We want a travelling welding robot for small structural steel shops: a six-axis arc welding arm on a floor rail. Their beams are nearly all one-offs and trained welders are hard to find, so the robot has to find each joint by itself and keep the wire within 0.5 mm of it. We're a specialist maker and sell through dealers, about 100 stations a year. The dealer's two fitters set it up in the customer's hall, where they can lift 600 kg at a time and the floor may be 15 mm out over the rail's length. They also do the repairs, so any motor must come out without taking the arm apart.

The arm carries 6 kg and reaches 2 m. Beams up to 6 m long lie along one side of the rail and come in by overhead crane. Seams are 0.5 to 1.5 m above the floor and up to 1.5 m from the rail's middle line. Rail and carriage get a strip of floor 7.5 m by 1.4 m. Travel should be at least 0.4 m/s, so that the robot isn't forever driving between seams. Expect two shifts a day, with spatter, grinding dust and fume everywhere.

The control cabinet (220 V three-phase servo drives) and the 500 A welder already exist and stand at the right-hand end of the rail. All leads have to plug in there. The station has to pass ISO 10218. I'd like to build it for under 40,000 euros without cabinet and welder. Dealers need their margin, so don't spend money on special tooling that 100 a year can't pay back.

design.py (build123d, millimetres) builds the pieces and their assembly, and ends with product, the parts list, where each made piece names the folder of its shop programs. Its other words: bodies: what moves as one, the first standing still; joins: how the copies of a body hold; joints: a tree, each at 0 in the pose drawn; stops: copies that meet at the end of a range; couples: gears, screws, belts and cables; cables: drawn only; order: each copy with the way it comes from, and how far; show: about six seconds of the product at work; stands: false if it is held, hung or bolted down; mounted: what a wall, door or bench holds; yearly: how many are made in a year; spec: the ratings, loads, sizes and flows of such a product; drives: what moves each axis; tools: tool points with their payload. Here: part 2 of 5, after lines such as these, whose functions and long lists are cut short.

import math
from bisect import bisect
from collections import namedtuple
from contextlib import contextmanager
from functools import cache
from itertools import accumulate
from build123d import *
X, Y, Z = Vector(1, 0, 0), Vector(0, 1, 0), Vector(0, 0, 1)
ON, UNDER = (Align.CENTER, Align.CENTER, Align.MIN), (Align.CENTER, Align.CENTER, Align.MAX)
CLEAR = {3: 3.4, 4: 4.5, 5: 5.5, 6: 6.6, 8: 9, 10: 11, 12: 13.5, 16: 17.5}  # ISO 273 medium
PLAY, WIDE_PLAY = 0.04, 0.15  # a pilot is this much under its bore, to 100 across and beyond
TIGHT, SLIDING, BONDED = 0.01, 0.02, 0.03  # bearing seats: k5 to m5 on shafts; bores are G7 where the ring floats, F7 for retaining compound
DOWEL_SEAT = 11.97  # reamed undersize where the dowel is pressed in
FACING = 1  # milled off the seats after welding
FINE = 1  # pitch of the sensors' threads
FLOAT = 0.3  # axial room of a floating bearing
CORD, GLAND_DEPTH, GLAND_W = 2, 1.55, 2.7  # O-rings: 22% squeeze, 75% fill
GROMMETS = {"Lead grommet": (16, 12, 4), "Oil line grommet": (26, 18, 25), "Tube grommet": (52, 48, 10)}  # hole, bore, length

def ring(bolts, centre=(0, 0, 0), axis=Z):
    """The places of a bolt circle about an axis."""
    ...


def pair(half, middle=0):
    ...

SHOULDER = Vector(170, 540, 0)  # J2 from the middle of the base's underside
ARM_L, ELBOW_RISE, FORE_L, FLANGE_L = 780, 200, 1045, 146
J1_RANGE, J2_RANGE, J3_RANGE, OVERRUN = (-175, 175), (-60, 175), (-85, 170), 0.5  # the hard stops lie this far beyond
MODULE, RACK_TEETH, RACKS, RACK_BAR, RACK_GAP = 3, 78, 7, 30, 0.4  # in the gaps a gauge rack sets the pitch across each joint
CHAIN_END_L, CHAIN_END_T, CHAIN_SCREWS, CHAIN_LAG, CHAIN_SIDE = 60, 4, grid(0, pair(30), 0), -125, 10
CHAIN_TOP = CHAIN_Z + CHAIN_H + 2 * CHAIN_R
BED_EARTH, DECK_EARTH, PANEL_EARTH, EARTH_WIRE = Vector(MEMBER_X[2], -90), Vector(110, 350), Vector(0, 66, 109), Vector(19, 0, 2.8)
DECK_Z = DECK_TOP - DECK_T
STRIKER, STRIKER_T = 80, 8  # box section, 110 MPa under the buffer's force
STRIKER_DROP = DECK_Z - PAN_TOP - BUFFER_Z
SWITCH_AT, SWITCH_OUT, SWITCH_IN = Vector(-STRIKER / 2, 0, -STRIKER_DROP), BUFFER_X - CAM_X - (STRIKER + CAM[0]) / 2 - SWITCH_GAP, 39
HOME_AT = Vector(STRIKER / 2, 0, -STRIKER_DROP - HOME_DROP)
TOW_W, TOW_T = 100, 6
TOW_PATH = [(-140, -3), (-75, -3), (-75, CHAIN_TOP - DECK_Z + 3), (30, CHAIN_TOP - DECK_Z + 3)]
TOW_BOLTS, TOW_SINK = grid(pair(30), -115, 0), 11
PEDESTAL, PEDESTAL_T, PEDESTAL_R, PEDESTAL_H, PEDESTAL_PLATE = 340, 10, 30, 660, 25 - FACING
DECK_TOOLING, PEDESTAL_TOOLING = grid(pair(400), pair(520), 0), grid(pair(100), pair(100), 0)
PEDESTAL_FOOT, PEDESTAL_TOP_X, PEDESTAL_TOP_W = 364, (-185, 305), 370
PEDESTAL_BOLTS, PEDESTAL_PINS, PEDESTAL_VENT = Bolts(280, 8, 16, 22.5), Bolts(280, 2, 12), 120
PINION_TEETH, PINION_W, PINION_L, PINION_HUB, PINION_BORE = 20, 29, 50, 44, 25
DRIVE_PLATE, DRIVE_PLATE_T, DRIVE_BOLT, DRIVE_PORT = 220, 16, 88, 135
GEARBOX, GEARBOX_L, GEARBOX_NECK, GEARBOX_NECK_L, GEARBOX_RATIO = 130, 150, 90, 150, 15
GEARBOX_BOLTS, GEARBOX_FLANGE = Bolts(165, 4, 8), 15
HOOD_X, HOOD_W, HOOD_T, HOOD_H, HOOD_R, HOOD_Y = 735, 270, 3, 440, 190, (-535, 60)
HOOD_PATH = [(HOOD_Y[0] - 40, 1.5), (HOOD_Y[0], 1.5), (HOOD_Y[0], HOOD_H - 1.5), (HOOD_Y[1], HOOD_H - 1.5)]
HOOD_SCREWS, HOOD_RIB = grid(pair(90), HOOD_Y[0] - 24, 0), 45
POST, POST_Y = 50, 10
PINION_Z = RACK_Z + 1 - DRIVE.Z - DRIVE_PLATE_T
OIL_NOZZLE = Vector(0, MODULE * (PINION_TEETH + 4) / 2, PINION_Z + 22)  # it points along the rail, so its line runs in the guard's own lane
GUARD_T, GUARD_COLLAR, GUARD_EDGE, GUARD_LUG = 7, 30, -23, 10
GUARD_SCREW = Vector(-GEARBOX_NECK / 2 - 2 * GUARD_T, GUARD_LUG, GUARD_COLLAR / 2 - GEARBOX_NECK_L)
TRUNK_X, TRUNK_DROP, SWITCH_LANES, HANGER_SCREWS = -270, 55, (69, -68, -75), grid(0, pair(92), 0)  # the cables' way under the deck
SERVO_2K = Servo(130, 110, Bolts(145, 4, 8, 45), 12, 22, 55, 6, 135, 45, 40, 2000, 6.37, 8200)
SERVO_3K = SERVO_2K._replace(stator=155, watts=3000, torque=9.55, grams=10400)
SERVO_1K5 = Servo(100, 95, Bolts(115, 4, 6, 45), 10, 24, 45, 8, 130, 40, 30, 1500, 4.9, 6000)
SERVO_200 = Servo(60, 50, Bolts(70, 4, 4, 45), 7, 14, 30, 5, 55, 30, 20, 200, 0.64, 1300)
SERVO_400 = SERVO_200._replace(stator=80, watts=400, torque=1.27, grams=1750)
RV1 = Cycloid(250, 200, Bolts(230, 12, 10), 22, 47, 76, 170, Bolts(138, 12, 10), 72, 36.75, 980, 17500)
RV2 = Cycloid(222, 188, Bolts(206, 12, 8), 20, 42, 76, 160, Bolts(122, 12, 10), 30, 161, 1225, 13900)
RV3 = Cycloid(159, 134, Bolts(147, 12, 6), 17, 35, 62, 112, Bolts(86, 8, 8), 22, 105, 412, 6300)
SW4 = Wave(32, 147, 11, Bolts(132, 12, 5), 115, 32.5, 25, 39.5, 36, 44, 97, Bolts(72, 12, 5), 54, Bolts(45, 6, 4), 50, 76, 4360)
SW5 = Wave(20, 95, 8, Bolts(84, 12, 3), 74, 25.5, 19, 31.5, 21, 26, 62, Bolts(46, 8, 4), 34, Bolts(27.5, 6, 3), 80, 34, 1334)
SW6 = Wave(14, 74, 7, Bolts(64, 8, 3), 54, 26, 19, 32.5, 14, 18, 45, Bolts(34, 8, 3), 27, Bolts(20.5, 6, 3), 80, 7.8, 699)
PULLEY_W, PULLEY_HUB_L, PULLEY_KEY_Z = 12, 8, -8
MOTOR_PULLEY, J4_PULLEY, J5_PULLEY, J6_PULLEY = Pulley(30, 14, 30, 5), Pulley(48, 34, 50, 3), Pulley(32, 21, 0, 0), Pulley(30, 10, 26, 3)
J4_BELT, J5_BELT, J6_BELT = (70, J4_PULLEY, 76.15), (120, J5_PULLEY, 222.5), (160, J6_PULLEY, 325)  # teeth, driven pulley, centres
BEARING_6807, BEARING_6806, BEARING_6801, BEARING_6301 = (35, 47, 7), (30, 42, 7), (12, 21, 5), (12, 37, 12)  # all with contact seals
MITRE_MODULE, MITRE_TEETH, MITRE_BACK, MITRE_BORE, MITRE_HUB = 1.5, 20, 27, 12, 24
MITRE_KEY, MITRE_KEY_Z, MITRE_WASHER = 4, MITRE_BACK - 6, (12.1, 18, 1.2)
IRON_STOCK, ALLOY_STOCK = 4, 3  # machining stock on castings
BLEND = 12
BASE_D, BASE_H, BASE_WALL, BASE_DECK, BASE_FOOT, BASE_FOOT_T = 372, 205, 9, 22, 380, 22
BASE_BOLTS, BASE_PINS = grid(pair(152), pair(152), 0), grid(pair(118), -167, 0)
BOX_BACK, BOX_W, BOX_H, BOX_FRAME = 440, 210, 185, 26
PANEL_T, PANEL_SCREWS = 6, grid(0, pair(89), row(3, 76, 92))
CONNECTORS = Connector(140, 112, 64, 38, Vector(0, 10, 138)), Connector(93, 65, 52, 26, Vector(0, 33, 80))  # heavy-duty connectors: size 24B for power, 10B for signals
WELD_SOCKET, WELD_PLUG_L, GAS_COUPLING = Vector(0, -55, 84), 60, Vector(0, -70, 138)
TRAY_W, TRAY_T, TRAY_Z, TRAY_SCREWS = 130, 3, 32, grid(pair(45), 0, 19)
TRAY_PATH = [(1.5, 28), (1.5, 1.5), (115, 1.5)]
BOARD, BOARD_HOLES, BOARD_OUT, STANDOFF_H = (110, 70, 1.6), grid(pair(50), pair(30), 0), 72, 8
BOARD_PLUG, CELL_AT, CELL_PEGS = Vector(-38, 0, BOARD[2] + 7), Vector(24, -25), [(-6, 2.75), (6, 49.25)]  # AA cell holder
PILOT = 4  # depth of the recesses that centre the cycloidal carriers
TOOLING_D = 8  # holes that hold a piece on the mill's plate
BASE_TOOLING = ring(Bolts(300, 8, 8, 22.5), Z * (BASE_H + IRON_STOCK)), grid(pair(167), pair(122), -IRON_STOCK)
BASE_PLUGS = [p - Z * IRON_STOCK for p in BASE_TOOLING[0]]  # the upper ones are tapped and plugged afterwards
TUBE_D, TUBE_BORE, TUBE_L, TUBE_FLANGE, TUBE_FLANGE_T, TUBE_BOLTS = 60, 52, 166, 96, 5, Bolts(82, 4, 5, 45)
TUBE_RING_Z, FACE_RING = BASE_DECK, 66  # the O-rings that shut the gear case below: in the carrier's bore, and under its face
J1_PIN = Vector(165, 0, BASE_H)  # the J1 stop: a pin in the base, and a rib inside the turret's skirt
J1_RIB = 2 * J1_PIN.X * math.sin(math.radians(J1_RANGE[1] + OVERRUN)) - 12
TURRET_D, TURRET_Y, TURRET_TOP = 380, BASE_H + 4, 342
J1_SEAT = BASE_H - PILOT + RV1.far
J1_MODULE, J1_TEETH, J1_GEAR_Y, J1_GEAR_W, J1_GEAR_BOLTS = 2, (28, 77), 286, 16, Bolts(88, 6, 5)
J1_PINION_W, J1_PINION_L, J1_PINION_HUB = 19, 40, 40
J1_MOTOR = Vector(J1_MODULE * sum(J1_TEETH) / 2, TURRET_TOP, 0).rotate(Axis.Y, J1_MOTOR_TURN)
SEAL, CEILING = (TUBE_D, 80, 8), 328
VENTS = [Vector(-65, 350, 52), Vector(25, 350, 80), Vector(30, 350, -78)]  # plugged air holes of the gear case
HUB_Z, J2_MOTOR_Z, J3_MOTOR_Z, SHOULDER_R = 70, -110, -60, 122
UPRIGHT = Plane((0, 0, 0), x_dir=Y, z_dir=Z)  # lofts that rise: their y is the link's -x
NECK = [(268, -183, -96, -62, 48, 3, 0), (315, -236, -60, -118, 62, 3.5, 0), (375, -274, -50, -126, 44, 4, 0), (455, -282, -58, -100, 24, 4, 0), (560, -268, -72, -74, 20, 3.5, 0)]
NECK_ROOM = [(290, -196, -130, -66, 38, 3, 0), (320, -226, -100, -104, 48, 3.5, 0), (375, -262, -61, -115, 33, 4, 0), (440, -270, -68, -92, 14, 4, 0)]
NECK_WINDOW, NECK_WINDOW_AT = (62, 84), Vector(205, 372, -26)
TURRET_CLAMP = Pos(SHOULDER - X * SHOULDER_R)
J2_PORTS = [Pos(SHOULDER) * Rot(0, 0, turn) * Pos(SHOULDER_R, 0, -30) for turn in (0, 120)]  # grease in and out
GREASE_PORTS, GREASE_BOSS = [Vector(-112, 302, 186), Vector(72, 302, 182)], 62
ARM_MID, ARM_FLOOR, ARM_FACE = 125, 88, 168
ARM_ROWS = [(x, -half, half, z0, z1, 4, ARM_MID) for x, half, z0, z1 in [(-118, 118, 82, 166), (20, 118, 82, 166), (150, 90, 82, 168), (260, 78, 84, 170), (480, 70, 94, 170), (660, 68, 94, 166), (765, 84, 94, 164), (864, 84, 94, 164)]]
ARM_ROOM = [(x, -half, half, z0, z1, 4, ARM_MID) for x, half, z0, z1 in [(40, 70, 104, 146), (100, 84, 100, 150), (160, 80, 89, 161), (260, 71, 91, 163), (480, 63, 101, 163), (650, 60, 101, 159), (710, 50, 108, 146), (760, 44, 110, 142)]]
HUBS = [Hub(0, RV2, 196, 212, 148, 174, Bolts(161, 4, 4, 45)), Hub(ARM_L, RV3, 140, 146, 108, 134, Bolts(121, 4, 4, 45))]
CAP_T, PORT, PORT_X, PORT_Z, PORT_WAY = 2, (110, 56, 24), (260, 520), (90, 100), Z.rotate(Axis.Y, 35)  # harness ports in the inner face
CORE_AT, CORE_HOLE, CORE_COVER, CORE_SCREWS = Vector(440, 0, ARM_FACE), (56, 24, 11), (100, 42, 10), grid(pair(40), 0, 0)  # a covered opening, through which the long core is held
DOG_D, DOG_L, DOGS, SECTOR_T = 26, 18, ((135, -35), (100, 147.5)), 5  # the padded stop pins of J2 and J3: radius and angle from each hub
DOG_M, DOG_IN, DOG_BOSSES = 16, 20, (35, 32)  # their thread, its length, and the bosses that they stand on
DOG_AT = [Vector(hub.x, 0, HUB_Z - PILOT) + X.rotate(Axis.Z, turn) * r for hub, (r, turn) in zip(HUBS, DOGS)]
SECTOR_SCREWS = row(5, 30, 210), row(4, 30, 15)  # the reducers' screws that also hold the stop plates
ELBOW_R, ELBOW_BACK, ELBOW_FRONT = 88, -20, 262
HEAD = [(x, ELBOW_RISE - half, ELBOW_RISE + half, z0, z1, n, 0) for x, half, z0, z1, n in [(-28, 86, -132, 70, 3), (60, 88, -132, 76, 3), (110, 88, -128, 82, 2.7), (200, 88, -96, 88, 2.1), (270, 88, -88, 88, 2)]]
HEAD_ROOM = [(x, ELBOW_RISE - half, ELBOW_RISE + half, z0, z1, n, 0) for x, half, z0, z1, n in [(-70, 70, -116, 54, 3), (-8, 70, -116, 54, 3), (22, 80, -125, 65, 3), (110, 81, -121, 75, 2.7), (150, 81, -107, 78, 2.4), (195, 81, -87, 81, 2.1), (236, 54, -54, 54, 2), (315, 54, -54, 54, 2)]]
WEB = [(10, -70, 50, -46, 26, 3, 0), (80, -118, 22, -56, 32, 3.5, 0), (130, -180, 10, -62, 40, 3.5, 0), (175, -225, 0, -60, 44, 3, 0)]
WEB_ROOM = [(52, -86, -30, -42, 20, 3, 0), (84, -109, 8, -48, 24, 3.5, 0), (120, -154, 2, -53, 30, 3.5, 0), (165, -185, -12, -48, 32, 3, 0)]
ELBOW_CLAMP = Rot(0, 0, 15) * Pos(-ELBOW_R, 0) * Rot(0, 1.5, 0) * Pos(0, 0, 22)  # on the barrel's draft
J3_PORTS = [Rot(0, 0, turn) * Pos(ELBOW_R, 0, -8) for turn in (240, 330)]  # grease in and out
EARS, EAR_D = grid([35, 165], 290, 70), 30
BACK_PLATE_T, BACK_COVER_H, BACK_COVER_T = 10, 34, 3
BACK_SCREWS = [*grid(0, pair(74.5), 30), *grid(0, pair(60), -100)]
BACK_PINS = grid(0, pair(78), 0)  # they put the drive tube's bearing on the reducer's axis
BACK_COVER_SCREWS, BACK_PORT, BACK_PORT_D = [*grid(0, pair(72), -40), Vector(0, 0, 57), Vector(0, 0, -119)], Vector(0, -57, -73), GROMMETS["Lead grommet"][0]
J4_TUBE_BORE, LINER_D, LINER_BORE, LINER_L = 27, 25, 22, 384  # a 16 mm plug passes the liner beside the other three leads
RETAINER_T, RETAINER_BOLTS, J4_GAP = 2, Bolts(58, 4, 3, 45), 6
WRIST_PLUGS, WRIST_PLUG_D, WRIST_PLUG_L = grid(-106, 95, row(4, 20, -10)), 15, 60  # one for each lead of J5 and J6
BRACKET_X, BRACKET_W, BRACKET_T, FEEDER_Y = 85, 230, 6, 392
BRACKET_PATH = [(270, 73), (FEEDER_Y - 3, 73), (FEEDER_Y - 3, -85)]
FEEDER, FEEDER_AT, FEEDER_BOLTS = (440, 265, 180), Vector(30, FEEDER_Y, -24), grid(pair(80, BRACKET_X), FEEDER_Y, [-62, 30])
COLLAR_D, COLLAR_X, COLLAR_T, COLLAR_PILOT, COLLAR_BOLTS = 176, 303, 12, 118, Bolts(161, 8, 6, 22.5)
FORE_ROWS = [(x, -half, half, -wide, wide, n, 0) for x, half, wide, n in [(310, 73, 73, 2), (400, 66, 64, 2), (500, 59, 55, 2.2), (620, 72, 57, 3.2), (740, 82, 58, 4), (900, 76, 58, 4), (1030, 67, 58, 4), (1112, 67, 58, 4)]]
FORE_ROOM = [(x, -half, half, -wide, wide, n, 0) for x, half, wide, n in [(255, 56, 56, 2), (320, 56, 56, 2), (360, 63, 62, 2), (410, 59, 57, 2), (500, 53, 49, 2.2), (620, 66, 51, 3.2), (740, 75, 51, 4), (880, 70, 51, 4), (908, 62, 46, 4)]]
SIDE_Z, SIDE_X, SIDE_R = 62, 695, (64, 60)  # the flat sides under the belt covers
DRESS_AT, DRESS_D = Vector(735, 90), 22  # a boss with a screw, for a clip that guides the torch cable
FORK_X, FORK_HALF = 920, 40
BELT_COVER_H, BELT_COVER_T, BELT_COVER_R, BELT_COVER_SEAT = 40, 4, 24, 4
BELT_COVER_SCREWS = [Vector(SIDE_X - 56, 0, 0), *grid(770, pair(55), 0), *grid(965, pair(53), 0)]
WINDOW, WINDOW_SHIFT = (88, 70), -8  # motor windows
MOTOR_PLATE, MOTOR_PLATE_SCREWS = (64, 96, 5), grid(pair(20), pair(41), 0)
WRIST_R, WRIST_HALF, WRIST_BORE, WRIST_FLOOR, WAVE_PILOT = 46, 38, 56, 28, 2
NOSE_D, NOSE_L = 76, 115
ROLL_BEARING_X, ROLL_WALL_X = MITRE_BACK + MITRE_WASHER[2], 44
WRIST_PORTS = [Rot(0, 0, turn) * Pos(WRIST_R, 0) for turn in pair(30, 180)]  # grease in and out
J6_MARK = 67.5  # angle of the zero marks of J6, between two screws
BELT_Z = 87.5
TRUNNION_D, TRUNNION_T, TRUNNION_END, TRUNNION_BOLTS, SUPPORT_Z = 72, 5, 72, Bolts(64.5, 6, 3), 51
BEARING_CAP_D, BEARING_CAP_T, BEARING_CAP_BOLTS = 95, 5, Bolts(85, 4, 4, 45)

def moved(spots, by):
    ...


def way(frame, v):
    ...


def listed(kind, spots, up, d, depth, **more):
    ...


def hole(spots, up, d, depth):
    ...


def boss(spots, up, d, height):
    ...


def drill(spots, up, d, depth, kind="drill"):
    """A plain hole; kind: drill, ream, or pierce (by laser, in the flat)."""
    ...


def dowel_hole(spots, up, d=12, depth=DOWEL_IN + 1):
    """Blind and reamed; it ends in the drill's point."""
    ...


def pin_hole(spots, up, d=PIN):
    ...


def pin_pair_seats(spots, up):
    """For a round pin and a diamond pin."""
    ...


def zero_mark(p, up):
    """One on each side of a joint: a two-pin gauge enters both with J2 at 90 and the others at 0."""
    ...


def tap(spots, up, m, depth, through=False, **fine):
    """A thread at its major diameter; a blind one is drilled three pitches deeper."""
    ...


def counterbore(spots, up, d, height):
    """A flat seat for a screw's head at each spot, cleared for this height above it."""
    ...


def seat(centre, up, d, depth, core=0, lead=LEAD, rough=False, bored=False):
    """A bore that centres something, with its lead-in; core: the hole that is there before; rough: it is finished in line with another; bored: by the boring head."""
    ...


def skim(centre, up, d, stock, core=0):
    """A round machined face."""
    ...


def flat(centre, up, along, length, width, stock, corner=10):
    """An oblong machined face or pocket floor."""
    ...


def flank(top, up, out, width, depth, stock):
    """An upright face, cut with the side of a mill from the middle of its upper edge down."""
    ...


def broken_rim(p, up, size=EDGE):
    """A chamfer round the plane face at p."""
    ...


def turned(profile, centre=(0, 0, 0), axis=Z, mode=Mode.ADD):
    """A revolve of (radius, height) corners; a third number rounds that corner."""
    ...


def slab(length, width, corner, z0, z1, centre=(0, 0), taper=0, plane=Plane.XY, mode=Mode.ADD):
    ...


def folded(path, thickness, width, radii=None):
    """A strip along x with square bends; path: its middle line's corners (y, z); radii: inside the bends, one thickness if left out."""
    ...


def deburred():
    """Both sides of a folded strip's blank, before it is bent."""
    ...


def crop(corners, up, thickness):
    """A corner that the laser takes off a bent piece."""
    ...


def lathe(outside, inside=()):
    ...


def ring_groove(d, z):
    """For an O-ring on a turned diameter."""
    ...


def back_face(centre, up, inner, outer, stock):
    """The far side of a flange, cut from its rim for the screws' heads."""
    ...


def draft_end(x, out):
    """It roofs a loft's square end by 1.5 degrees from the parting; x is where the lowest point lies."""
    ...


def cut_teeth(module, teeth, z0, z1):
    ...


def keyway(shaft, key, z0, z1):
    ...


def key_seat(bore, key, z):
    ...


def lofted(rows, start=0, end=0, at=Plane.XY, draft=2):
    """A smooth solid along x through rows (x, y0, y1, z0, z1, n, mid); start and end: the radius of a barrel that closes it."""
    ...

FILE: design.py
def make_striker():
    with BuildPart() as striker:
        with BuildSketch():
            RectangleRounded(STRIKER, STRIKER, 2 * STRIKER_T)
            RectangleRounded(STRIKER - 2 * STRIKER_T, STRIKER - 2 * STRIKER_T, STRIKER_T, mode=Mode.SUBTRACT)
        extrude(amount=-STRIKER_DROP - 34)
        tap([SWITCH_AT], -X, 12, STRIKER_T, True, pitch=FINE)
        tap([HOME_AT], X, 12, STRIKER_T, True, pitch=FINE)
        drill([(0, -STRIKER / 2, -TRUNK_DROP)], -Y, GROMMETS["Lead grommet"][0], STRIKER_T)
    return striker.part


def make_tow_arm():
    with BuildPart() as arm:
        folded(TOW_PATH, TOW_T, TOW_W)
        tap(TOW_BOLTS, Z, 6, TOW_T, True)
        tap([(p.Y, 0, CHAIN_TOP - DECK_Z) for p in CHAIN_SCREWS], -Z, 6, TOW_T, True)
    return arm.part


def faced(ends, width, up):
    """A pedestal plate's outer face, milled in two halves: screws in the other half hold it."""
    drill(moved(PEDESTAL_TOOLING, up * FACING), up, TOOLING_D, PEDESTAL_PLATE + FACING)
    for end in ends:
        flat(X * end / 2, up, Y, width + 30, abs(end) + 30, FACING)


def make_pedestal_foot():
    with BuildPart() as foot:
        slab(PEDESTAL_FOOT, PEDESTAL_FOOT, 10, 0, PEDESTAL_PLATE)
        broken_rim(Z * PEDESTAL_PLATE, Z)
        drill([Z * PEDESTAL_PLATE], Z, PEDESTAL_VENT, PEDESTAL_PLATE, "pierce")
        faced(pair(PEDESTAL_FOOT / 2), PEDESTAL_FOOT, -Z)
        tap(ring(PEDESTAL_BOLTS), -Z, 16, PEDESTAL_PLATE, True)
        dowel_hole(ring(PEDESTAL_PINS), -Z)
    return foot.part


def make_pedestal_tube():
    with BuildPart() as tube:
        with BuildSketch():
            RectangleRounded(PEDESTAL, PEDESTAL, PEDESTAL_R)
            RectangleRounded(PEDESTAL - 2 * PEDESTAL_T, PEDESTAL - 2 * PEDESTAL_T, PEDESTAL_R - PEDESTAL_T, mode=Mode.SUBTRACT)
        extrude(amount=PEDESTAL_H - 2 * PEDESTAL_PLATE)
    return tube.part


def make_pedestal_top():
    with BuildPart() as top:
        slab(PEDESTAL_TOP_X[1] - PEDESTAL_TOP_X[0], PEDESTAL_TOP_W, 36, -PEDESTAL_PLATE, 0, (sum(PEDESTAL_TOP_X) / 2, 0))
        drill([(0, 0, 0)], Z, PEDESTAL_VENT, PEDESTAL_PLATE, "pierce")
        faced(PEDESTAL_TOP_X, PEDESTAL_TOP_W, Z)
        for z, up in ((0, Z), (-PEDESTAL_PLATE, -Z)):
            broken_rim(Z * z, up)
        tap(BASE_BOLTS, Z, 16, PEDESTAL_PLATE, True)
        dowel_hole([p.rotate(Axis.Z, -90) for p in BASE_PINS], Z, DOWEL_SEAT)
    return top.part


def make_drive_plate():
    with BuildPart() as plate:
        with BuildSketch():
            RectangleRounded(DRIVE_PLATE + 10, DRIVE_PLATE + 10, 15)
            with GridLocations(2 * DRIVE_BOLT, 2 * DRIVE_BOLT, 2, 2):
                SlotOverall(19, CLEAR[12], rotation=90, mode=Mode.SUBTRACT)  # they set the pinion's play
        extrude(amount=DRIVE_PLATE_T)
        drill([Z * DRIVE_PLATE_T], Z, GEARBOX_NECK + 0.5, DRIVE_PLATE_T, "pierce")
        tap(ring(GEARBOX_BOLTS, Z * DRIVE_PLATE_T), Z, 8, DRIVE_PLATE_T, True)
    return plate.part


def pinion(module, teeth, width, length, hub, bore, key):
    with BuildPart() as gear:
        lathe([(module * (teeth + 2), 0, width), (hub, width, length)], [(bore, 0, length)])
        cut_teeth(module, teeth, 0, width)
        keyway(bore, key, 0, length)
        tap([(hub / 2, 0, (width + length) / 2)], X, 6, (hub - bore) / 2, True)
    return gear.part


def make_travel_pinion():
    return pinion(MODULE, PINION_TEETH, PINION_W, PINION_L, PINION_HUB, PINION_BORE, 8)


def make_pinion_guard():
    """A cup that is clamped to the gearbox's neck, open only toward the rack; z = 0 lies under the gearbox's flange."""
    r, low, top = GEARBOX_NECK / 2, PINION_Z - 2 * GUARD_T, GUARD_COLLAR - GEARBOX_NECK_L
    with BuildPart() as guard:
        turned([(0, low), (r + GUARD_T, low, 6), (r + GUARD_T, top), (0, top)])
        slab(24, 2 * GUARD_LUG, 2, top - GUARD_COLLAR, top, (GUARD_SCREW.X + 5, 0))
        hole([Z * top], Z, GEARBOX_NECK, top - low - GUARD_T)
        slab(r, 3 * r, 0, low, -GEARBOX_NECK_L - 6, (GUARD_EDGE - r / 2, 0), mode=Mode.SUBTRACT)
        slab(r, 3, 0, low, top, (GUARD_EDGE - r / 2, 0), mode=Mode.SUBTRACT)
        hole([GUARD_SCREW], Y, CLEAR[5], 2 * GUARD_LUG)
        hole([OIL_NOZZLE], -Y, 4.4, r)
    return guard.part


def make_drive_hood():
    with BuildPart() as hood:
        folded(HOOD_PATH, HOOD_T, HOOD_W, [HOOD_T, HOOD_R])
        deburred()
        drill(moved(HOOD_SCREWS, Z * HOOD_T), Z, CLEAR[6], HOOD_T, "pierce")
        drill([(0, POST_Y, HOOD_H)], Z, CLEAR[8], HOOD_T, "pierce")
    return hood.part


def make_hood_rib():
    front, back, top = HOOD_Y[0] + HOOD_T / 2, HOOD_Y[1], HOOD_H - HOOD_T
    with BuildPart() as rib:
        with BuildSketch(Plane.YZ) as arch:
            Polygon((front, 10), (front + HOOD_RIB, 10), (front + HOOD_RIB, top - HOOD_RIB), (back - 20, top - HOOD_RIB), (back, top), (front, top), align=None)
            fillet(arch.vertices().sort_by_distance((front, top, 0))[0], HOOD_R)
            fillet(arch.vertices().sort_by_distance((front + HOOD_RIB, top - HOOD_RIB, 0))[0], HOOD_R - HOOD_RIB)
        extrude(amount=HOOD_T / 2, both=True)
    return rib.part


def make_hood_post():
    with BuildPart() as post:
        Box(POST, POST, HOOD_H - HOOD_T, align=ON)
        tap([(0, 0, 0)], -Z, 8, 22)
        tap([Z * (HOOD_H - HOOD_T)], Z, 8, 22)
    return post.part


# ================================================================ Base and J1
@cache
def base_skin():
    low, r = -IRON_STOCK, BASE_D / 2
    with BuildPart() as box:
        slab(BOX_BACK - 100, BOX_W + 10, 14, low, BOX_H, (-BOX_BACK / 2 - 55.5, 0), taper=1.1)
        fillet(box.edges().group_by(Axis.Z)[-1], 6)
    with BuildPart() as base:
        slab(BASE_FOOT, BASE_FOOT, 40, low, BASE_FOOT_T + 3, taper=2)
        turned([(0, low), (r + 2, low), (r - 3, BASE_H + IRON_STOCK, 8), (0, BASE_H + IRON_STOCK)])
        add(box.part)
    return base.part


@cache
def base_room():
    """The core, with its prints under the foot and behind the connector box."""
    r, deck = BASE_D / 2 - BASE_WALL, BASE_H - BASE_DECK - 3
    with BuildPart() as room:
        turned([(0, -44), (r - 24, -44), (r - 20, -IRON_STOCK), (r - 20, 14), (r + 1, 24, 8), (r - 2, deck + 10, 12), (105, deck + 10), (90, deck), (0, deck)])
        slab(BOX_W - 2 * BASE_WALL, BOX_H - 2 * BASE_WALL, 10, 18 - BOX_BACK, -120, (0, BOX_H / 2), plane=Plane.YZ)
        slab(BOX_W - 2 * BOX_FRAME, BOX_H - 2 * BOX_FRAME, 10, -BOX_BACK - 60, -BOX_BACK / 2, (0, BOX_H / 2), plane=Plane.YZ)
        turned([(0, -28), (15, -28, 5), (17, 0), (0, 0)], J1_PIN, mode=Mode.SUBTRACT)
    return room.part


def make_base():
    with BuildPart() as base:
        add(base_skin())
        add(base_room(), mode=Mode.SUBTRACT)
        drill(BASE_TOOLING[0], Z, TOOLING_D, BASE_DECK)
        drill(BASE_TOOLING[1], -Z, TOOLING_D, BASE_FOOT_T + 8)
        flat((-131, 0, 0), -Z, X, BOX_BACK + BASE_FOOT / 2 + 16, BASE_FOOT + 10, IRON_STOCK)
        skim(Z * BASE_H, Z, BASE_D + 10, IRON_STOCK)
        seat(Z * BASE_H, Z, RV1.carrier, PILOT)
        seat(Z * (BASE_H - PILOT), Z, TUBE_D, BASE_DECK)
        skim(Z * (BASE_H - BASE_DECK), -Z, RV1.carrier, 3)
        tap(ring(TUBE_BOLTS, Z * (BASE_H - PILOT)), Z, 5, BASE_DECK - PILOT, True)
        drill(ring(RV1.out, Z * (BASE_H - PILOT)), Z, CLEAR[10], BASE_DECK - PILOT)
        counterbore(moved(BASE_BOLTS, Z * BASE_FOOT_T), Z, 32, 3)
        drill(BASE_BOLTS, -Z, CLEAR[16], BASE_FOOT_T + 3)
        dowel_hole(BASE_PINS, -Z)
        for z, up in ((0, -Z), (BOX_H, Z)):
            flank((-BOX_BACK, 0, z), up, -X, BOX_W + 40, BOX_H / 2 + 1, 8)
        tap(moved(PANEL_SCREWS, -X * BOX_BACK), -X, 5, 12)
        tap(BASE_PLUGS, Z, 10, BASE_DECK - 6, True)
        dowel_hole([J1_PIN], Z, DOWEL_SEAT)
        zero_mark((0, 3 - BASE_D / 2, BASE_H - 9), -Y)
    return base.part


def make_connector_panel():
    """x = 0 lies on the base."""
    with BuildPart() as panel:
        slab(BOX_W - 10, BOX_H - 10, 8, -PANEL_T, 0, (0, BOX_H / 2), plane=Plane.YZ)
        for size in CONNECTORS:
            slab(size.cutout, 35, 3, -PANEL_T, 0, (size.at.Y, size.at.Z), plane=Plane.YZ, mode=Mode.SUBTRACT)  # 24B and 10B panel cut-outs
            tap([size.at + Vector(0, p.X, p.Y) for p in socket_screws(size)], X, 4, PANEL_T, True)
        tap([GAS_COUPLING], X, BARRELS["Gas coupling"][0], PANEL_T, True, pitch=FINE)
        drill(PANEL_SCREWS, X, CLEAR[5], PANEL_T, "pierce")
        drill([WELD_SOCKET], X, 20.5, PANEL_T, "pierce")
        tap([PANEL_EARTH], X, 6, PANEL_T, True)
        tap([(0, p.X, TRAY_Z + p.Z) for p in TRAY_SCREWS], X, 4, PANEL_T, True)
    return panel.part


def make_board_tray():
    with BuildPart() as tray:
        folded(TRAY_PATH, TRAY_T, TRAY_W)
        drill(TRAY_SCREWS, -Y, CLEAR[4], TRAY_T, "pierce")
        tap(moved(BOARD_HOLES, (0, BOARD_OUT, TRAY_T)), Z, 3, TRAY_T, True)
    return tray.part


def make_battery_board():
    with BuildPart() as board:
        slab(*BOARD[:2], 0, 0, BOARD[2])
        hole(BOARD_HOLES, -Z, 3.2, BOARD[2])
        hole(moved(CELL_PEGS, CELL_AT), -Z, 2.65, BOARD[2])
    return board.part


def make_cable_tube():
    with BuildPart() as tube:
        lathe([(TUBE_FLANGE, -TUBE_FLANGE_T, 0), (TUBE_D - PLAY, 0, TUBE_L - TUBE_FLANGE_T)], [(TUBE_BORE, -TUBE_FLANGE_T, TUBE_L - TUBE_FLANGE_T)])
        drill(ring(TUBE_BOLTS, -Z * TUBE_FLANGE_T), -Z, CLEAR[5], TUBE_FLANGE_T)
        ring_groove(TUBE_D, TUBE_RING_Z)
    return tube.part


def make_centre_gear():
    with BuildPart() as gear:
        lathe([(J1_MODULE * (J1_TEETH[1] + 2), 0, J1_GEAR_W)], [(RV1.bore, 0, J1_GEAR_W)])
        cut_teeth(J1_MODULE, J1_TEETH[1], 0, J1_GEAR_W)
        drill(ring(J1_GEAR_BOLTS, Z * J1_GEAR_W), Z, CLEAR[5], J1_GEAR_W)
    return gear.part


def make_swivel_pinion():
    return pinion(J1_MODULE, J1_TEETH[0], J1_PINION_W, J1_PINION_L, J1_PINION_HUB, SERVO_2K.shaft, SERVO_2K.key)


# ================================================================ Turret and J2
def dome(mode=Mode.ADD):
    turned([(0, TURRET_Y - 10), (TURRET_D / 2, TURRET_Y - IRON_STOCK), (TURRET_D / 2, TURRET_TOP + 2, 72), (0, TURRET_TOP + 8)], axis=Y, mode=mode)


def shoulder_barrel(mode=Mode.ADD):
    face, back = HUB_Z - RV2.far + IRON_STOCK, J2_MOTOR_Z - IRON_STOCK
    turned([(0, back), (96, back, 8), (SHOULDER_R - 2, -62, 40), (SHOULDER_R, 0), (SHOULDER_R - 1, face, 6), (0, face)], SHOULDER, mode=mode)


@cache
def turret_skin():
    with BuildPart() as pad:  # under the J1 motor
        slab(205, 110, 24, 0, 200, (72, TURRET_TOP - 45), taper=2, plane=Plane((0, 0, 0), x_dir=-X, z_dir=-Z))
        turned([(0, 230), (TURRET_D / 2 - 3, 230), (TURRET_D / 2 - 3, 360), (0, 360)], axis=Y, mode=Mode.INTERSECT)
    with BuildPart() as turret:
        dome()
        add(lofted(NECK, at=UPRIGHT))
        fillet(turret.edges(Select.NEW), BLEND)
        shoulder_barrel()
        fillet(turret.edges(Select.NEW), BLEND)
        for port in GREASE_PORTS:
            turned([(0, -120), (GREASE_BOSS / 2 + 5, -120), (GREASE_BOSS / 2, 3, 7), (0, 3)], port)
            fillet(turret.edges(Select.NEW), BLEND)
        add(pad.part)
    return turret.part


@cache
def turret_rooms():
    """The cores of the J1 gear case, the J2 barrel and the neck."""
    r, ring_y, wall = TURRET_D / 2 - 10, J1_SEAT - IRON_STOCK, J2_MOTOR_Z + 24
    with BuildPart() as case:
        turned([(0, TURRET_Y - 60), (r, TURRET_Y - 60), (r, 262, 6), (142, 262, 6), (134, ring_y), (96, ring_y), (96, 279), (r, 279, 6), (r - 8, 312, 30), (135, CEILING, 30), (0, CEILING)], axis=Y)
        slab(44, J1_RIB, 3, -272, -TURRET_Y - 2, (-J1_PIN.X - 8, 0), plane=Plane.XZ, mode=Mode.SUBTRACT)
    with BuildPart() as barrel:
        turned([(0, J2_MOTOR_Z - 34), (48, J2_MOTOR_Z - 34), (51, J2_MOTOR_Z - 4), (51, wall), (90, wall, 8), (108, -52, 20), (108, -10, 6), (90, 0), (90, 32), (87, 62), (0, 62)], SHOULDER)
    with BuildPart() as neck:
        add(lofted(NECK_ROOM, at=UPRIGHT))
        dome(Mode.SUBTRACT)
        shoulder_barrel(Mode.SUBTRACT)
        slab(*NECK_WINDOW, 24, NECK_WINDOW_AT.X, NECK_WINDOW_AT.X + 110, (NECK_WINDOW_AT.Y, NECK_WINDOW_AT.Z), plane=Plane.YZ)
    return case.part, barrel.part, neck.part


def sealed_pilot(motor, centre, up, wall, core=0):
    """The bore for a motor's pilot, with a step for its O-ring."""
    seat(centre, up, motor.pilot + 2 * GLAND_W, GLAND_DEPTH, core, lead=0)
    seat(centre - up * GLAND_DEPTH, up, motor.pilot, wall - GLAND_DEPTH, core, lead=0.3)


def motor_seat(motor, centre, up, wall, core):
    sealed_pilot(motor, centre, up, wall, core)
    tap(ring(motor.bolts, centre, up), up, motor.bolts.m, 2 * motor.bolts.m)


def make_turret():
    j2_seat, j2_motor = SHOULDER + Z * (HUB_Z - RV2.far), SHOULDER + Z * J2_MOTOR_Z
    with BuildPart() as turret:
        add(turret_skin())
        add(turret_rooms(), mode=Mode.SUBTRACT)
        skim(Y * TURRET_Y, -Y, TURRET_D + 10, 5, TURRET_D - 24)
        skim(Y * J1_SEAT, -Y, RV1.od + 8, IRON_STOCK, 192)
        seat(Y * J1_SEAT, -Y, RV1.body, 32, 192)
        tap(ring(RV1.bolts, Y * J1_SEAT, Y), -Y, RV1.bolts.m, 19)
        skim(J1_MOTOR, Y, 176, 11)
        sealed_pilot(SERVO_2K, J1_MOTOR, Y, 26)
        tap(ring(SERVO_2K.bolts._replace(start=0), J1_MOTOR, Y), Y, SERVO_2K.bolts.m, 30, True)  # open to the gear case: their screws get thread sealant
        seat(Y * CEILING, -Y, SEAL[1], SEAL[2])
        seat(Y * (CEILING + SEAL[2]), -Y, TUBE_D + 4, 18, lead=0)
        drill(VENTS, Y, TOOLING_D, 26)
        tap(VENTS, Y, 10, 26, True)
        skim(j2_seat, Z, 2 * SHOULDER_R + 6, 10, 180)
        seat(j2_seat, Z, RV2.body, RV2.length - RV2.far + 2, 180)
        tap(ring(RV2.bolts, j2_seat), Z, RV2.bolts.m, 17)
        skim(j2_motor, -Z, 200, IRON_STOCK, 102)
        motor_seat(SERVO_3K, j2_motor, -Z, 25, 102)
        tap([TURRET_CLAMP.position], -X, 6, 12)
        zero_mark((0, TURRET_Y + 9, TURRET_D / 2), Z)
        zero_mark(SHOULDER + Vector(SHOULDER_R - 0.5, 0, 14), X)
        for port in J2_PORTS:
            tap([port.position], way(port, X), 10, 15, True)
        for port in GREASE_PORTS:
            skim(port, Z, GREASE_BOSS + 4, 3)
            tap([port], Z, 16, 18)
            drill([port], Z, 10, 74)
    return turret.part


# ================================================================ Lower arm
@cache
def lower_arm_skin():
    with BuildPart() as arm:
        add(lofted(ARM_ROWS, ARM_ROWS[0][2], ARM_ROWS[-1][2]))
        for hub in HUBS:
            turned([(0, HUB_Z + 7), (18, HUB_Z + 7, 4), (28, HUB_Z - PILOT - 3), (hub.boss / 2, HUB_Z - PILOT - 3, 4), (hub.boss / 2 + 3, ARM_MID), (0, ARM_MID)], X * hub.x)
            turned([(0, ARM_MID), (hub.cap / 2 + 5, ARM_MID), (hub.cap / 2 + 2, ARM_FACE + 3, 4), (0, ARM_FACE + 3)], X * hub.x)
        for dog, d in zip(DOG_AT, DOG_BOSSES):
            turned([(0, -3), (d / 2, -3, 3), (d / 2 + 2, ARM_MID - dog.Z - 5), (0, ARM_MID - dog.Z - 5)], dog)
    return arm.part


@cache
def lower_arm_room():
    with BuildPart() as room:
        add(lofted(ARM_ROOM))
        for hub in HUBS:
            r, belly = hub.window / 2, hub.belly / 2
            turned([(0, ARM_FLOOR + 3), (r, ARM_FLOOR + 3, 5), (belly, 107, 8), (belly, 146, 8), (r, 153), (r, ARM_FACE + 3), (r - 3, ARM_FACE + 33), (0, ARM_FACE + 33)], X * hub.x)
        for x in PORT_X:
            slab(*PORT, ARM_MID, 55, (x, 0), taper=2)
        slab(*CORE_HOLE, CORE_AT.Z - 20, CORE_AT.Z + 28, (CORE_AT.X, 0), taper=2)
    return room.part


def make_lower_arm():
    with BuildPart() as arm:
        add(lower_arm_skin())
        add(lower_arm_room(), mode=Mode.SUBTRACT)
        for hub in HUBS:
            at, bolts = X * hub.x, hub.reducer.out
            drill([at + Z * (HUB_Z + 7)], -Z, TOOLING_D, ARM_FLOOR - HUB_Z)
            skim(at + Z * (HUB_Z - PILOT), -Z, hub.boss + 8, 3, 44)
            seat(at + Z * (HUB_Z - PILOT), -Z, hub.reducer.carrier, PILOT, 44)
            drill(ring(bolts, at + Z * HUB_Z), -Z, CLEAR[bolts.m], ARM_FLOOR - HUB_Z + 3)
            skim(at + Z * ARM_FACE, Z, hub.cap + 10, 3, hub.window)
            broken_rim(at + Z * ARM_FACE, Z)
            counterbore(ring(bolts, at + Z * ARM_FLOOR), Z, 2 * bolts.m, 4)
            tap(ring(hub.screws, at + Z * ARM_FACE), Z, 4, 9)
        for hub, end, dog, d in zip(HUBS, (ARM_ROWS[0], ARM_ROWS[-1]), DOG_AT, DOG_BOSSES):
            zero_mark((hub.x, end[1], ARM_MID), -Y)
            skim(dog, -Z, d + 6, 3)
        tap(DOG_AT, -Z, DOG_M, DOG_IN + 3)
        flat(CORE_AT, Z, X, CORE_COVER[0] + 2, CORE_COVER[1] + 2, 3)
        tap(moved(CORE_SCREWS, CORE_AT), Z, 4, 6, True)
    return arm.part


def stop_plate(rv, screws, radius, ends):
    """A sector on a reducer's flange; ends: where the stop pin stands at the ends of the range."""
    clear = OVERRUN + math.degrees(math.asin(DOG_D / 2 / radius))
    with BuildPart() as plate:
        with BuildSketch():
            for r, first, last in ((rv.od / 2 + 4, screws[0] - 8, screws[-1] + 8), (radius + 8, ends[0] + clear, ends[1] - clear)):
                with BuildLine():
                    rim = CenterArc((0, 0), r, first, last - first)
                    Polyline(rim @ 1, (0, 0), rim @ 0)
                make_face()
            Circle(rv.body / 2 + 0.3, mode=Mode.SUBTRACT)
        extrude(amount=SECTOR_T)
        drill([X.rotate(Axis.Z, turn) * rv.bolts.pcd / 2 for turn in screws], -Z, CLEAR[rv.bolts.m], SECTOR_T)
    return plate.part


def make_shoulder_stop():
    radius, turn = DOGS[0]
    return stop_plate(RV2, SECTOR_SCREWS[0], radius, (turn + J2_RANGE[1], turn + 360 + J2_RANGE[0]))


def make_elbow_stop():
    radius, turn = DOGS[1]
    return stop_plate(RV3, SECTOR_SCREWS[1], radius, (turn - 270 - J3_RANGE[0], turn + 90 - J3_RANGE[1]))


def hub_cap(hub):
    with BuildPart() as cap:
        Cylinder(hub.cap / 2, CAP_T, align=ON)
        drill(ring(hub.screws, Z * CAP_T), Z, CLEAR[4], CAP_T, "pierce")
    return cap.part

def make_shoulder_cap():
    return hub_cap(HUBS[0])


def make_elbow_cap():
    return hub_cap(HUBS[1])


def make_core_cover():
    with BuildPart() as cover:
        slab(*CORE_COVER, 0, CAP_T)
        drill(moved(CORE_SCREWS, Z * CAP_T), Z, CLEAR[4], CAP_T, "pierce")
    return cover.part


# ================================================================ Elbow, J3 and J4
@cache
def elbow_skin():
    face, back = HUB_Z - RV3.far + ALLOY_STOCK, J3_MOTOR_Z - ALLOY_STOCK
    with BuildPart() as elbow:
        add(lofted(HEAD))
        draft_end(ELBOW_BACK - ALLOY_STOCK, -X)
        draft_end(ELBOW_FRONT + 1.5, X)
        add(lofted(WEB, at=UPRIGHT))
        turned([(0, back), (66, back, 6), (ELBOW_R - 1, -30, 24), (ELBOW_R, 0), (ELBOW_R - 1, face, 5), (0, face)])
        for ear in EARS:
            turned([(0, -24), (EAR_D / 2 + 1, -24, 12), (EAR_D / 2 + 2, 0), (EAR_D / 2, ear.Z + ALLOY_STOCK), (0, ear.Z + ALLOY_STOCK)], (ear.X, ear.Y))
            slab(EAR_D + 3, 70, 8, 0, ear.Z + ALLOY_STOCK, (ear.X, ear.Y - 30), taper=1.5)
    return elbow.part


@cache
def elbow_rooms():
    with BuildPart() as head:
        add(lofted(WEB_ROOM, at=UPRIGHT))
        hole([Z * 100], Z, 2 * ELBOW_R - 2, 200)
        add(lofted(HEAD_ROOM))
    with BuildPart() as barrel:
        turned([(0, J3_MOTOR_Z - 28), (41, J3_MOTOR_Z - 28), (43, J3_MOTOR_Z - 3), (43, J3_MOTOR_Z + 19), (66, J3_MOTOR_Z + 19, 6), (79, -22, 12), (79, 6, 6), (64, 15), (64, 38), (62, 63), (0, 63)])
    return head.part, barrel.part


def make_elbow_housing():
    j3_seat, back, front = Z * (HUB_Z - RV3.far), Vector(ELBOW_BACK, ELBOW_RISE), Vector(ELBOW_FRONT, ELBOW_RISE)
    with BuildPart() as elbow:
        add(elbow_skin())
        add(elbow_rooms(), mode=Mode.SUBTRACT)
        skim(j3_seat, Z, 2 * ELBOW_R + 4, ALLOY_STOCK, 128)
        seat(j3_seat, Z, RV3.body, RV3.length - RV3.far + 2, 128)
        tap(ring(RV3.bolts, j3_seat), Z, RV3.bolts.m, 14)
        for ear in EARS:
            flat(ear - Y * 6, Z, Y, 66, EAR_D + 14, 12)
        tap(EARS, Z, 10, 24)
        skim(Z * J3_MOTOR_Z, -Z, 140, ALLOY_STOCK, 86)
        motor_seat(SERVO_1K5, Z * J3_MOTOR_Z, -Z, 20, 86)
        tap([ELBOW_CLAMP.position], way(ELBOW_CLAMP, -X), 6, 12)
        for port in J3_PORTS:
            tap([port.position], way(port, X), 8, 10, True)
        for up in (Z, -Z):
            flank(front + X + up * (ELBOW_R + 2), up, X, 2 * ELBOW_R + 30, ELBOW_R + 3, 7)
            flank(back - Z * 31 + up * 105, up, -X, 180, 106, 7)
        skim(front, X, 2 * ELBOW_R + 8, 1.5, 108)
        seat(front, X, SW4.body, SW4.depth + 8, 104)
        tap(ring(SW4.bolts, front, X), X, SW4.bolts.m, 12)
        tap(moved(BACK_SCREWS, back), -X, 5, 10)
        pin_pair_seats(moved(BACK_PINS, back), -X)
        zero_mark((ELBOW_R - 0.5, 0, 20), X)
        zero_mark(front + Vector(-12, ELBOW_R), Y)
    return elbow.part


def back_outline(x, inset=0):
    """The elbow's rear face, on the J4 axis."""
    with BuildSketch(Plane.YZ.offset(x)) as outline:
        with Locations((0, -31)):
            Rectangle(168 - 2 * inset, 200 - 2 * inset)
        fillet(outline.vertices().group_by(Axis.Y)[0], 78 - inset)
        fillet(outline.vertices().group_by(Axis.Y)[-1], 56 - inset)
    return outline.sketch


def make_elbow_plate():
    """It carries the drive tube's bearing and the J4 motor, which comes out through its window; x = 0 lies on the housing."""
    back, motor = -X * BACK_PLATE_T, -Z * J4_BELT[2]
    with BuildPart() as plate:
        extrude(back_outline(-BACK_PLATE_T), BACK_PLATE_T)
        slab(SERVO_400.frame + 4, SERVO_400.frame + 8, 5, -BACK_PLATE_T, 0, (0, motor.Z), plane=Plane.YZ, mode=Mode.SUBTRACT)
        slab(44, 20, 5, -BACK_PLATE_T, 0, (BACK_PORT.Y + 14, motor.Z), plane=Plane.YZ, mode=Mode.SUBTRACT)  # for its plugs and leads
        drill([(0, 0, 0)], X, BEARING_6807[1] - 4, BACK_PLATE_T, "pierce")
        seat(back, -X, BEARING_6807[1] + SLIDING, BEARING_6807[2] + 2 * FLOAT, BEARING_6807[1] - 4)  # G7: the outer ring slides
        pin_hole(BACK_PINS, X)
        counterbore(moved(BACK_SCREWS, back + X * 5.5), -X, 10, 5.5)
        drill(moved(BACK_SCREWS, back), -X, CLEAR[5], BACK_PLATE_T)
        tap([*moved(BACK_COVER_SCREWS, back), *(motor + back + Vector(0, p.Y, p.X) for p in MOTOR_PLATE_SCREWS)], -X, 4, BACK_PLATE_T, True)
        tap(ring(RETAINER_BOLTS, back, X), -X, 3, BACK_PLATE_T, True)
    return plate.part


def make_bearing_retainer():
    with BuildPart() as retainer:
        Cylinder(RETAINER_BOLTS.pcd / 2 + 5, RETAINER_T, align=ON)
        drill([(0, 0, 0)], -Z, BEARING_6807[1] - 3, RETAINER_T, "pierce")
        drill(ring(RETAINER_BOLTS), -Z, CLEAR[3], RETAINER_T, "pierce")
    return retainer.part


def make_bearing_spacer():
    with BuildPart() as spacer:
        lathe([(38.6, 0, J4_GAP + FLOAT)], [(BEARING_6807[0] + 0.1, 0, J4_GAP + FLOAT)])
    return spacer.part


def make_elbow_cover():
    clips = moved(WRIST_PLUGS, (BACK_PLATE_T - ELBOW_BACK, WRIST_PLUG_L - 11 - ELBOW_RISE))  # the wrist plugs snap into them
    with BuildPart() as room:
        extrude(back_outline(BACK_COVER_T - BACK_COVER_H, BACK_COVER_T), BACK_COVER_H)
        fillet(room.edges().group_by(Axis.X)[0], 12 - BACK_COVER_T)
    with BuildPart() as cover:
        extrude(back_outline(-BACK_COVER_H), BACK_COVER_H)
        fillet(cover.edges().group_by(Axis.X)[0], 12)
        add(room.part, mode=Mode.SUBTRACT)
        boss(BACK_COVER_SCREWS, -X, 14, BACK_COVER_H - 2.5)
        hole(moved(BACK_COVER_SCREWS, -X * BACK_COVER_H), -X, 9, BACK_COVER_H - 8)
        hole(BACK_COVER_SCREWS, X, CLEAR[4], 8)
        hole([BACK_PORT], X, BACK_PORT_D, BACK_COVER_H)
        boss([X * (1 - BACK_COVER_H)], X, LINER_D + 8, 5)  # it steadies the liner
        hole([(0, 0, 0)], X, LINER_D + 0.5, BACK_COVER_H)
        for clip in clips:
            slab(14, 12, 3, clip.X, 1 - BACK_COVER_H, (clip.Y, clip.Z), plane=Plane.YZ)
            boss([clip - Y * 7], Y, WRIST_PLUG_D + 4, 14)
            hole([clip - Y * 7], -Y, WRIST_PLUG_D, 14)
            slab(14, WRIST_PLUG_D - 1.4, 0, clip.X - WRIST_PLUG_D, clip.X, (clip.Y, clip.Z), plane=Plane.YZ, mode=Mode.SUBTRACT)
    return cover.part


def make_drive_tube():
    """From the J4 reducer's input back to its pulley."""
    journal = ELBOW_FRONT - SW4.end - ELBOW_BACK + BACK_PLATE_T - BEARING_6807[2] - FLOAT
    step = journal + BEARING_6807[2] + J4_GAP
    end = step + FLOAT + PULLEY_HUB_L + PULLEY_W
    with BuildPart() as tube:
        lathe([(SW4.hub + 6, -3, 6), (37, 6, journal), (BEARING_6807[0] + TIGHT, journal, step), (J4_PULLEY.bore - 0.02, step, end)], [(SW4.hub, -3, 0), (J4_TUBE_BORE, 0, end)])
        drill(ring(SW4.drive), -Z, CLEAR[4], 6)
        key_seat(J4_PULLEY.bore, J4_PULLEY.key, end - PULLEY_W / 2 + PULLEY_KEY_Z)
    return tube.part


def make_cable_liner():
    """It turns with the forearm and keeps the leads off the spinning tube."""
    with BuildPart() as liner:
        Cylinder(LINER_D / 2, LINER_L, align=ON)
        Cylinder(LINER_BORE / 2, LINER_L, align=ON, mode=Mode.SUBTRACT)
    return liner.part


def make_forearm_adapter():
    """z = 0 lies on the J4 reducer's output."""
    skirt, top = 2 - SW4.face, COLLAR_X - ELBOW_FRONT - SW4.face
    with BuildPart() as adapter:
        lathe([(COLLAR_D, skirt, top), (COLLAR_PILOT - WIDE_PLAY, top, top + 4)], [(SW4.od + 4, skirt, -WAVE_PILOT), (SW4.disc, -WAVE_PILOT, 0), (LINER_D + 0.1, 0, top + 4)])
        counterbore(ring(SW4.out, Z * 13), Z, 10, top + 4 - 13)
        drill(ring(SW4.out, Z * 13), Z, CLEAR[5], 13)
        tap(ring(COLLAR_BOLTS, Z * top), Z, 6, 15)
        zero_mark((COLLAR_D / 2, 0, 6), X)
    return adapter.part


def make_feeder_bracket():
    side, low = BRACKET_PATH[0][1] + BRACKET_T / 2, BRACKET_PATH[0][0]
    with BuildPart() as bracket:
        folded(BRACKET_PATH, BRACKET_T, BRACKET_W, [1.5 * BRACKET_T])
        crop([(-BRACKET_W / 2, low, side), (40 - BRACKET_W / 2, low, side), (-BRACKET_W / 2, low + 90, side)], Z, BRACKET_T)
        drill(moved(EARS, -X * BRACKET_X), -Z, CLEAR[10], BRACKET_T, "pierce")
        drill(moved(FEEDER_BOLTS, -X * BRACKET_X), Y, CLEAR[6], BRACKET_T, "pierce")
    return bracket.part


# ================================================================ Forearm and wrist
def side_outline(z, inset=0):
    """The outline of a belt case."""
    (rear, front), run = (r - inset for r in SIDE_R), FORE_L - SIDE_X
    way = Y.rotate(Axis.Z, -math.degrees(math.asin((rear - front) / run)))
    a, b = X * SIDE_X + way * rear, X * FORE_L + way * front
    with BuildSketch(Plane.XY.offset(z)) as outline:
        with BuildLine():
            Line(b, a)
            ThreePointArc(a, (SIDE_X - rear, 0), (a.X, -a.Y))
            Line((a.X, -a.Y), (b.X, -b.Y))
            ThreePointArc((b.X, -b.Y), (FORE_L + front, 0), b)
        make_face()
    return outline.sketch


def wrist_motors():
    """The side and the x of the J5 and J6 motors."""
    return (1, FORE_L - J5_BELT[2]), (-1, FORE_L - J6_BELT[2])


@cache
def forearm_skin():
    with BuildPart() as sides:
        extrude(side_outline(0, -3), SIDE_Z + ALLOY_STOCK, taper=2)
        mirror(about=Plane.XY)
    with BuildPart() as forearm:
        add(lofted(FORE_ROWS, 0, FORE_ROWS[-1][2]))
        add(sides.part)
        turned([(0, -7), (COLLAR_D / 2, -ALLOY_STOCK), (COLLAR_D / 2, COLLAR_T + 1, 3), (0, COLLAR_T + 6)], X * COLLAR_X, X)
        turned([(0, -12), (DRESS_D / 2 + 3, -12), (DRESS_D / 2, 2, 2), (0, 3)], DRESS_AT, Y)
    return forearm.part


@cache
def forearm_rooms():
    """The cores of the hollow and of the fork."""
    with BuildPart() as room:
        add(lofted(FORE_ROOM))
        for side, x in wrist_motors():
            slab(*WINDOW, 8, *sorted((side * 20, side * (SIDE_Z + 25))), (x + WINDOW_SHIFT, 0))
    with BuildPart() as fork:
        slab(240, 2 * FORK_HALF, 14, -110, 110, (FORK_X + 120, 0), plane=Plane.XZ)
    return room.part, fork.part


def make_forearm():
    collar, j5 = X * COLLAR_X, X * FORE_L
    j5_seat = WRIST_HALF - WAVE_PILOT + SW5.face - SW5.flange
    with BuildPart() as forearm:
        add(forearm_skin())
        add(forearm_rooms(), mode=Mode.SUBTRACT)
        for side, x in wrist_motors():
            up = Z * side
            flat(X * (SIDE_X + FORE_L) / 2 + up * SIDE_Z, up, X, FORE_L - SIDE_X + 140, 140, ALLOY_STOCK)
            broken_rim(X * FORK_X + up * SIDE_Z, up)
            tap(moved([*BELT_COVER_SCREWS, *moved(MOTOR_PLATE_SCREWS, X * x)], up * SIDE_Z), up, 4, 10)
        seat(j5 + Z * SIDE_Z, Z, SW5.od + 3, SIDE_Z - j5_seat)
        seat(j5 + Z * j5_seat, Z, SW5.body, j5_seat - FORK_HALF + 1, rough=True)
        tap(ring(SW5.bolts, j5 + Z * j5_seat), Z, 3, j5_seat - FORK_HALF, True)
        seat(j5 - Z * SIDE_Z, -Z, SW5.body, SIDE_Z - FORK_HALF + 1, rough=True)
        listed("line", [j5 + Z * j5_seat], Z, SW5.body, j5_seat + SIDE_Z + 1)
        tap(ring(BEARING_CAP_BOLTS, j5 - Z * SIDE_Z), -Z, 4, 10)
        skim(collar, -X, COLLAR_D + 8, 6, 110)
        seat(collar, -X, COLLAR_PILOT, 5, 108)
        drill(ring(COLLAR_BOLTS, collar, X), -X, CLEAR[6], COLLAR_T + 3)
        back_face(collar + X * COLLAR_T, -X, COLLAR_BOLTS.pcd - 12, COLLAR_D, 4)
        zero_mark((FORE_L, SIDE_R[1] + 1, -50), Y)
        flank(DRESS_AT + Z * (DRESS_D / 2 + 2), Z, Y, DRESS_D + 4, DRESS_D + 4, 4)
        tap([DRESS_AT], Y, 6, 16, True)
    return forearm.part


def screw_bays(z, width):
    """Bays in a belt cover's side, open outward."""
    with BuildSketch(Plane.XY.offset(z)) as bays:
        with Locations(*[Pos(p) * Rot(0, 0, math.copysign(90, p.Y) if p.Y else 180) * Pos(10, 0) for p in BELT_COVER_SCREWS]):
            SlotCenterToCenter(20, width)
    extrude(bays.sketch, BELT_COVER_H, taper=-2, mode=Mode.SUBTRACT)


@cache
def belt_cover_room():
    with BuildPart() as room:
        extrude(side_outline(-2, BELT_COVER_T), BELT_COVER_H + 2 - BELT_COVER_T, taper=3)
        fillet(room.edges().group_by(Axis.Z)[-1], BELT_COVER_R - BELT_COVER_T)
        screw_bays(-2, 19)
        extrude(side_outline(-2, BELT_COVER_T), -15, taper=3)
    return room.part


@cache
def belt_cover_skin():
    with BuildPart() as cover:
        extrude(side_outline(-2), BELT_COVER_H + 2, taper=3)
        fillet(cover.edges().group_by(Axis.Z)[-1], BELT_COVER_R)
        screw_bays(BELT_COVER_SEAT + 1.5, 11)
    return cover.part


def make_belt_cover():
    with BuildPart() as cover:
        add(belt_cover_skin())
        add(belt_cover_room(), mode=Mode.SUBTRACT)
        flat(X * (SIDE_X + FORE_L) / 2, -Z, X, FORE_L - SIDE_X + 140, 150, 6)
        counterbore(moved(BELT_COVER_SCREWS, Z * BELT_COVER_SEAT), Z, 9, 1.5)
        drill(BELT_COVER_SCREWS, -Z, CLEAR[4], BELT_COVER_SEAT)
    return cover.part


def make_motor_plate():
    with BuildPart() as plate:
        with BuildSketch():
            RectangleRounded(*MOTOR_PLATE[:2], 6)
            with Locations(*MOTOR_PLATE_SCREWS):
                SlotOverall(10, CLEAR[4], mode=Mode.SUBTRACT)  # they tension the belt
        extrude(amount=MOTOR_PLATE[2])
        drill([(0, 0, 0)], -Z, SERVO_200.pilot + 0.4, MOTOR_PLATE[2], "pierce")
        tap(ring(SERVO_200.bolts), -Z, 4, MOTOR_PLATE[2], True)
    return plate.part


@cache
def wrist_skin():
    half = WRIST_HALF + 2
    with BuildPart() as wrist:
        turned([(0, -half), (WRIST_R - 1.5, -half, 4), (WRIST_R, 0), (WRIST_R - 1.5, half, 4), (0, half)])
        turned([(0, 0), (33, 0), (33, 88, 20), (NOSE_D / 2, 102, 10), (NOSE_D / 2, NOSE_L + 2), (0, NOSE_L + 4)], axis=X)
    return wrist.part


@cache
def wrist_room():
    with BuildPart() as room:
        boss([Z * (WRIST_FLOOR - 2)], -Z, WRIST_BORE - 4, WRIST_FLOOR + WRIST_HALF + 20)
        boss([(0, 0, 0)], X, BEARING_6301[1] - 4, NOSE_L)
        boss([X * ROLL_WALL_X], X, SW6.body - 6, NOSE_L + 35 - ROLL_WALL_X)
        turned([(0, -4), (BEARING_6301[1] / 2 - 2.5, -4), (BEARING_6301[1] / 2 + 1.5, 0), (0, 0)], X * ROLL_WALL_X, X)  # the bearing's lead-in
    return room.part


def make_wrist_housing():
    """The mitre gears run in grease: their room is shut by its own floor toward J5, and by the sealed bearings of both shafts."""
    with BuildPart() as wrist:
        add(wrist_skin())
        add(wrist_room(), mode=Mode.SUBTRACT)
        skim(Z * WRIST_HALF, Z, 2 * WRIST_R + 4, 2)
        seat(Z * WRIST_HALF, Z, SW5.disc, WAVE_PILOT)
        drill(ring(SW5.out, Z * (WRIST_HALF - WAVE_PILOT)), Z, CLEAR[4], WRIST_HALF - WAVE_PILOT - WRIST_FLOOR)
        skim(-Z * WRIST_HALF, -Z, 2 * WRIST_R + 4, 2, WRIST_BORE - 4)
        seat(-Z * WRIST_HALF, -Z, WRIST_BORE, WRIST_HALF + WRIST_FLOOR)
        tap(ring(TRUNNION_BOLTS, -Z * WRIST_HALF), -Z, 3, 8)
        skim(X * NOSE_L, X, NOSE_D + 6, 4, SW6.body - 6)
        seat(X * NOSE_L, X, SW6.body, SW6.depth + 2, SW6.body - 6)
        tap(ring(SW6.bolts, X * NOSE_L, X), X, 3, 8)
        seat(X * ROLL_WALL_X, X, BEARING_6301[1] + BONDED, 24, BEARING_6301[1] - 4, lead=0, bored=True)
        for port in WRIST_PORTS:
            tap([port.position], way(port, X), 6, WRIST_R - WRIST_BORE / 2 + 1, True)
        mark = Y.rotate(Axis.X, J6_MARK)
        zero_mark(X * (NOSE_L - 7) + mark * NOSE_D / 2, mark)
        zero_mark((0, WRIST_R - 1, -22), Y)
    return wrist.part


def make_trunnion():
    """The wrist's left journal; the J6 cross shaft runs inside it. z is the distance from the wrist's middle."""
    (_, outer, width), low = BEARING_6801, MITRE_BACK + 1
    with BuildPart() as trunnion:
        lathe([(34, low, WRIST_HALF - 4), (WRIST_BORE - PLAY, WRIST_HALF - 4, WRIST_HALF), (TRUNNION_D, WRIST_HALF, WRIST_HALF + TRUNNION_T), (33, WRIST_HALF + TRUNNION_T, SUPPORT_Z), (BEARING_6806[0] + TIGHT, SUPPORT_Z, TRUNNION_END)],
              [(outer + BONDED, low, low + width), (18, low + width, TRUNNION_END - width), (outer + BONDED, TRUNNION_END - width, TRUNNION_END)])
        drill(ring(TRUNNION_BOLTS, Z * (WRIST_HALF + TRUNNION_T)), Z, CLEAR[3], TRUNNION_T)
    return trunnion.part


def make_bearing_cap():
    shoulder = SUPPORT_Z + BEARING_6806[2] + FLOAT
    with BuildPart() as cap:
        lathe([(SW5.body - PLAY, SUPPORT_Z - 1, SIDE_Z), (BEARING_CAP_D, SIDE_Z, SIDE_Z + BEARING_CAP_T)], [(BEARING_6806[1] + SLIDING, SUPPORT_Z - 1, shoulder), (38, shoulder, SIDE_Z + BEARING_CAP_T)])
        drill(ring(BEARING_CAP_BOLTS, Z * (SIDE_Z + BEARING_CAP_T)), Z, CLEAR[4], BEARING_CAP_T)
    return cap.part


def make_cross_shaft():
    with BuildPart() as shaft:
        lathe([(MITRE_BORE - 0.02, 12, MITRE_BACK), (14.5, MITRE_BACK, MITRE_BACK + 1), (BEARING_6801[0] + TIGHT, MITRE_BACK + 1, TRUNNION_END), (J6_PULLEY.bore - 0.02, TRUNNION_END, BELT_Z + PULLEY_W / 2)])
        key_seat(MITRE_BORE, MITRE_KEY, MITRE_KEY_Z)
        key_seat(J6_PULLEY.bore, J6_PULLEY.key, BELT_Z + PULLEY_KEY_Z)
    return shaft.part


def make_roll_shaft():
    """From the driven mitre gear to the J6 reducer's input; z is the distance from the J5 axis."""
    end, shoulder = NOSE_L - SW6.end, ROLL_BEARING_X + BEARING_6301[2]
    with BuildPart() as shaft:
        lathe([(BEARING_6301[0] + TIGHT, 12, shoulder), (14.5, shoulder, end - 4), (SW6.hub + 1, end - 4, end), (SW6.bore - PLAY, end, end + 4)])
        drill(ring(SW6.drive, Z * end), Z, CLEAR[3], 4)
        key_seat(MITRE_BORE, MITRE_KEY, MITRE_KEY_Z)
    return shaft.part
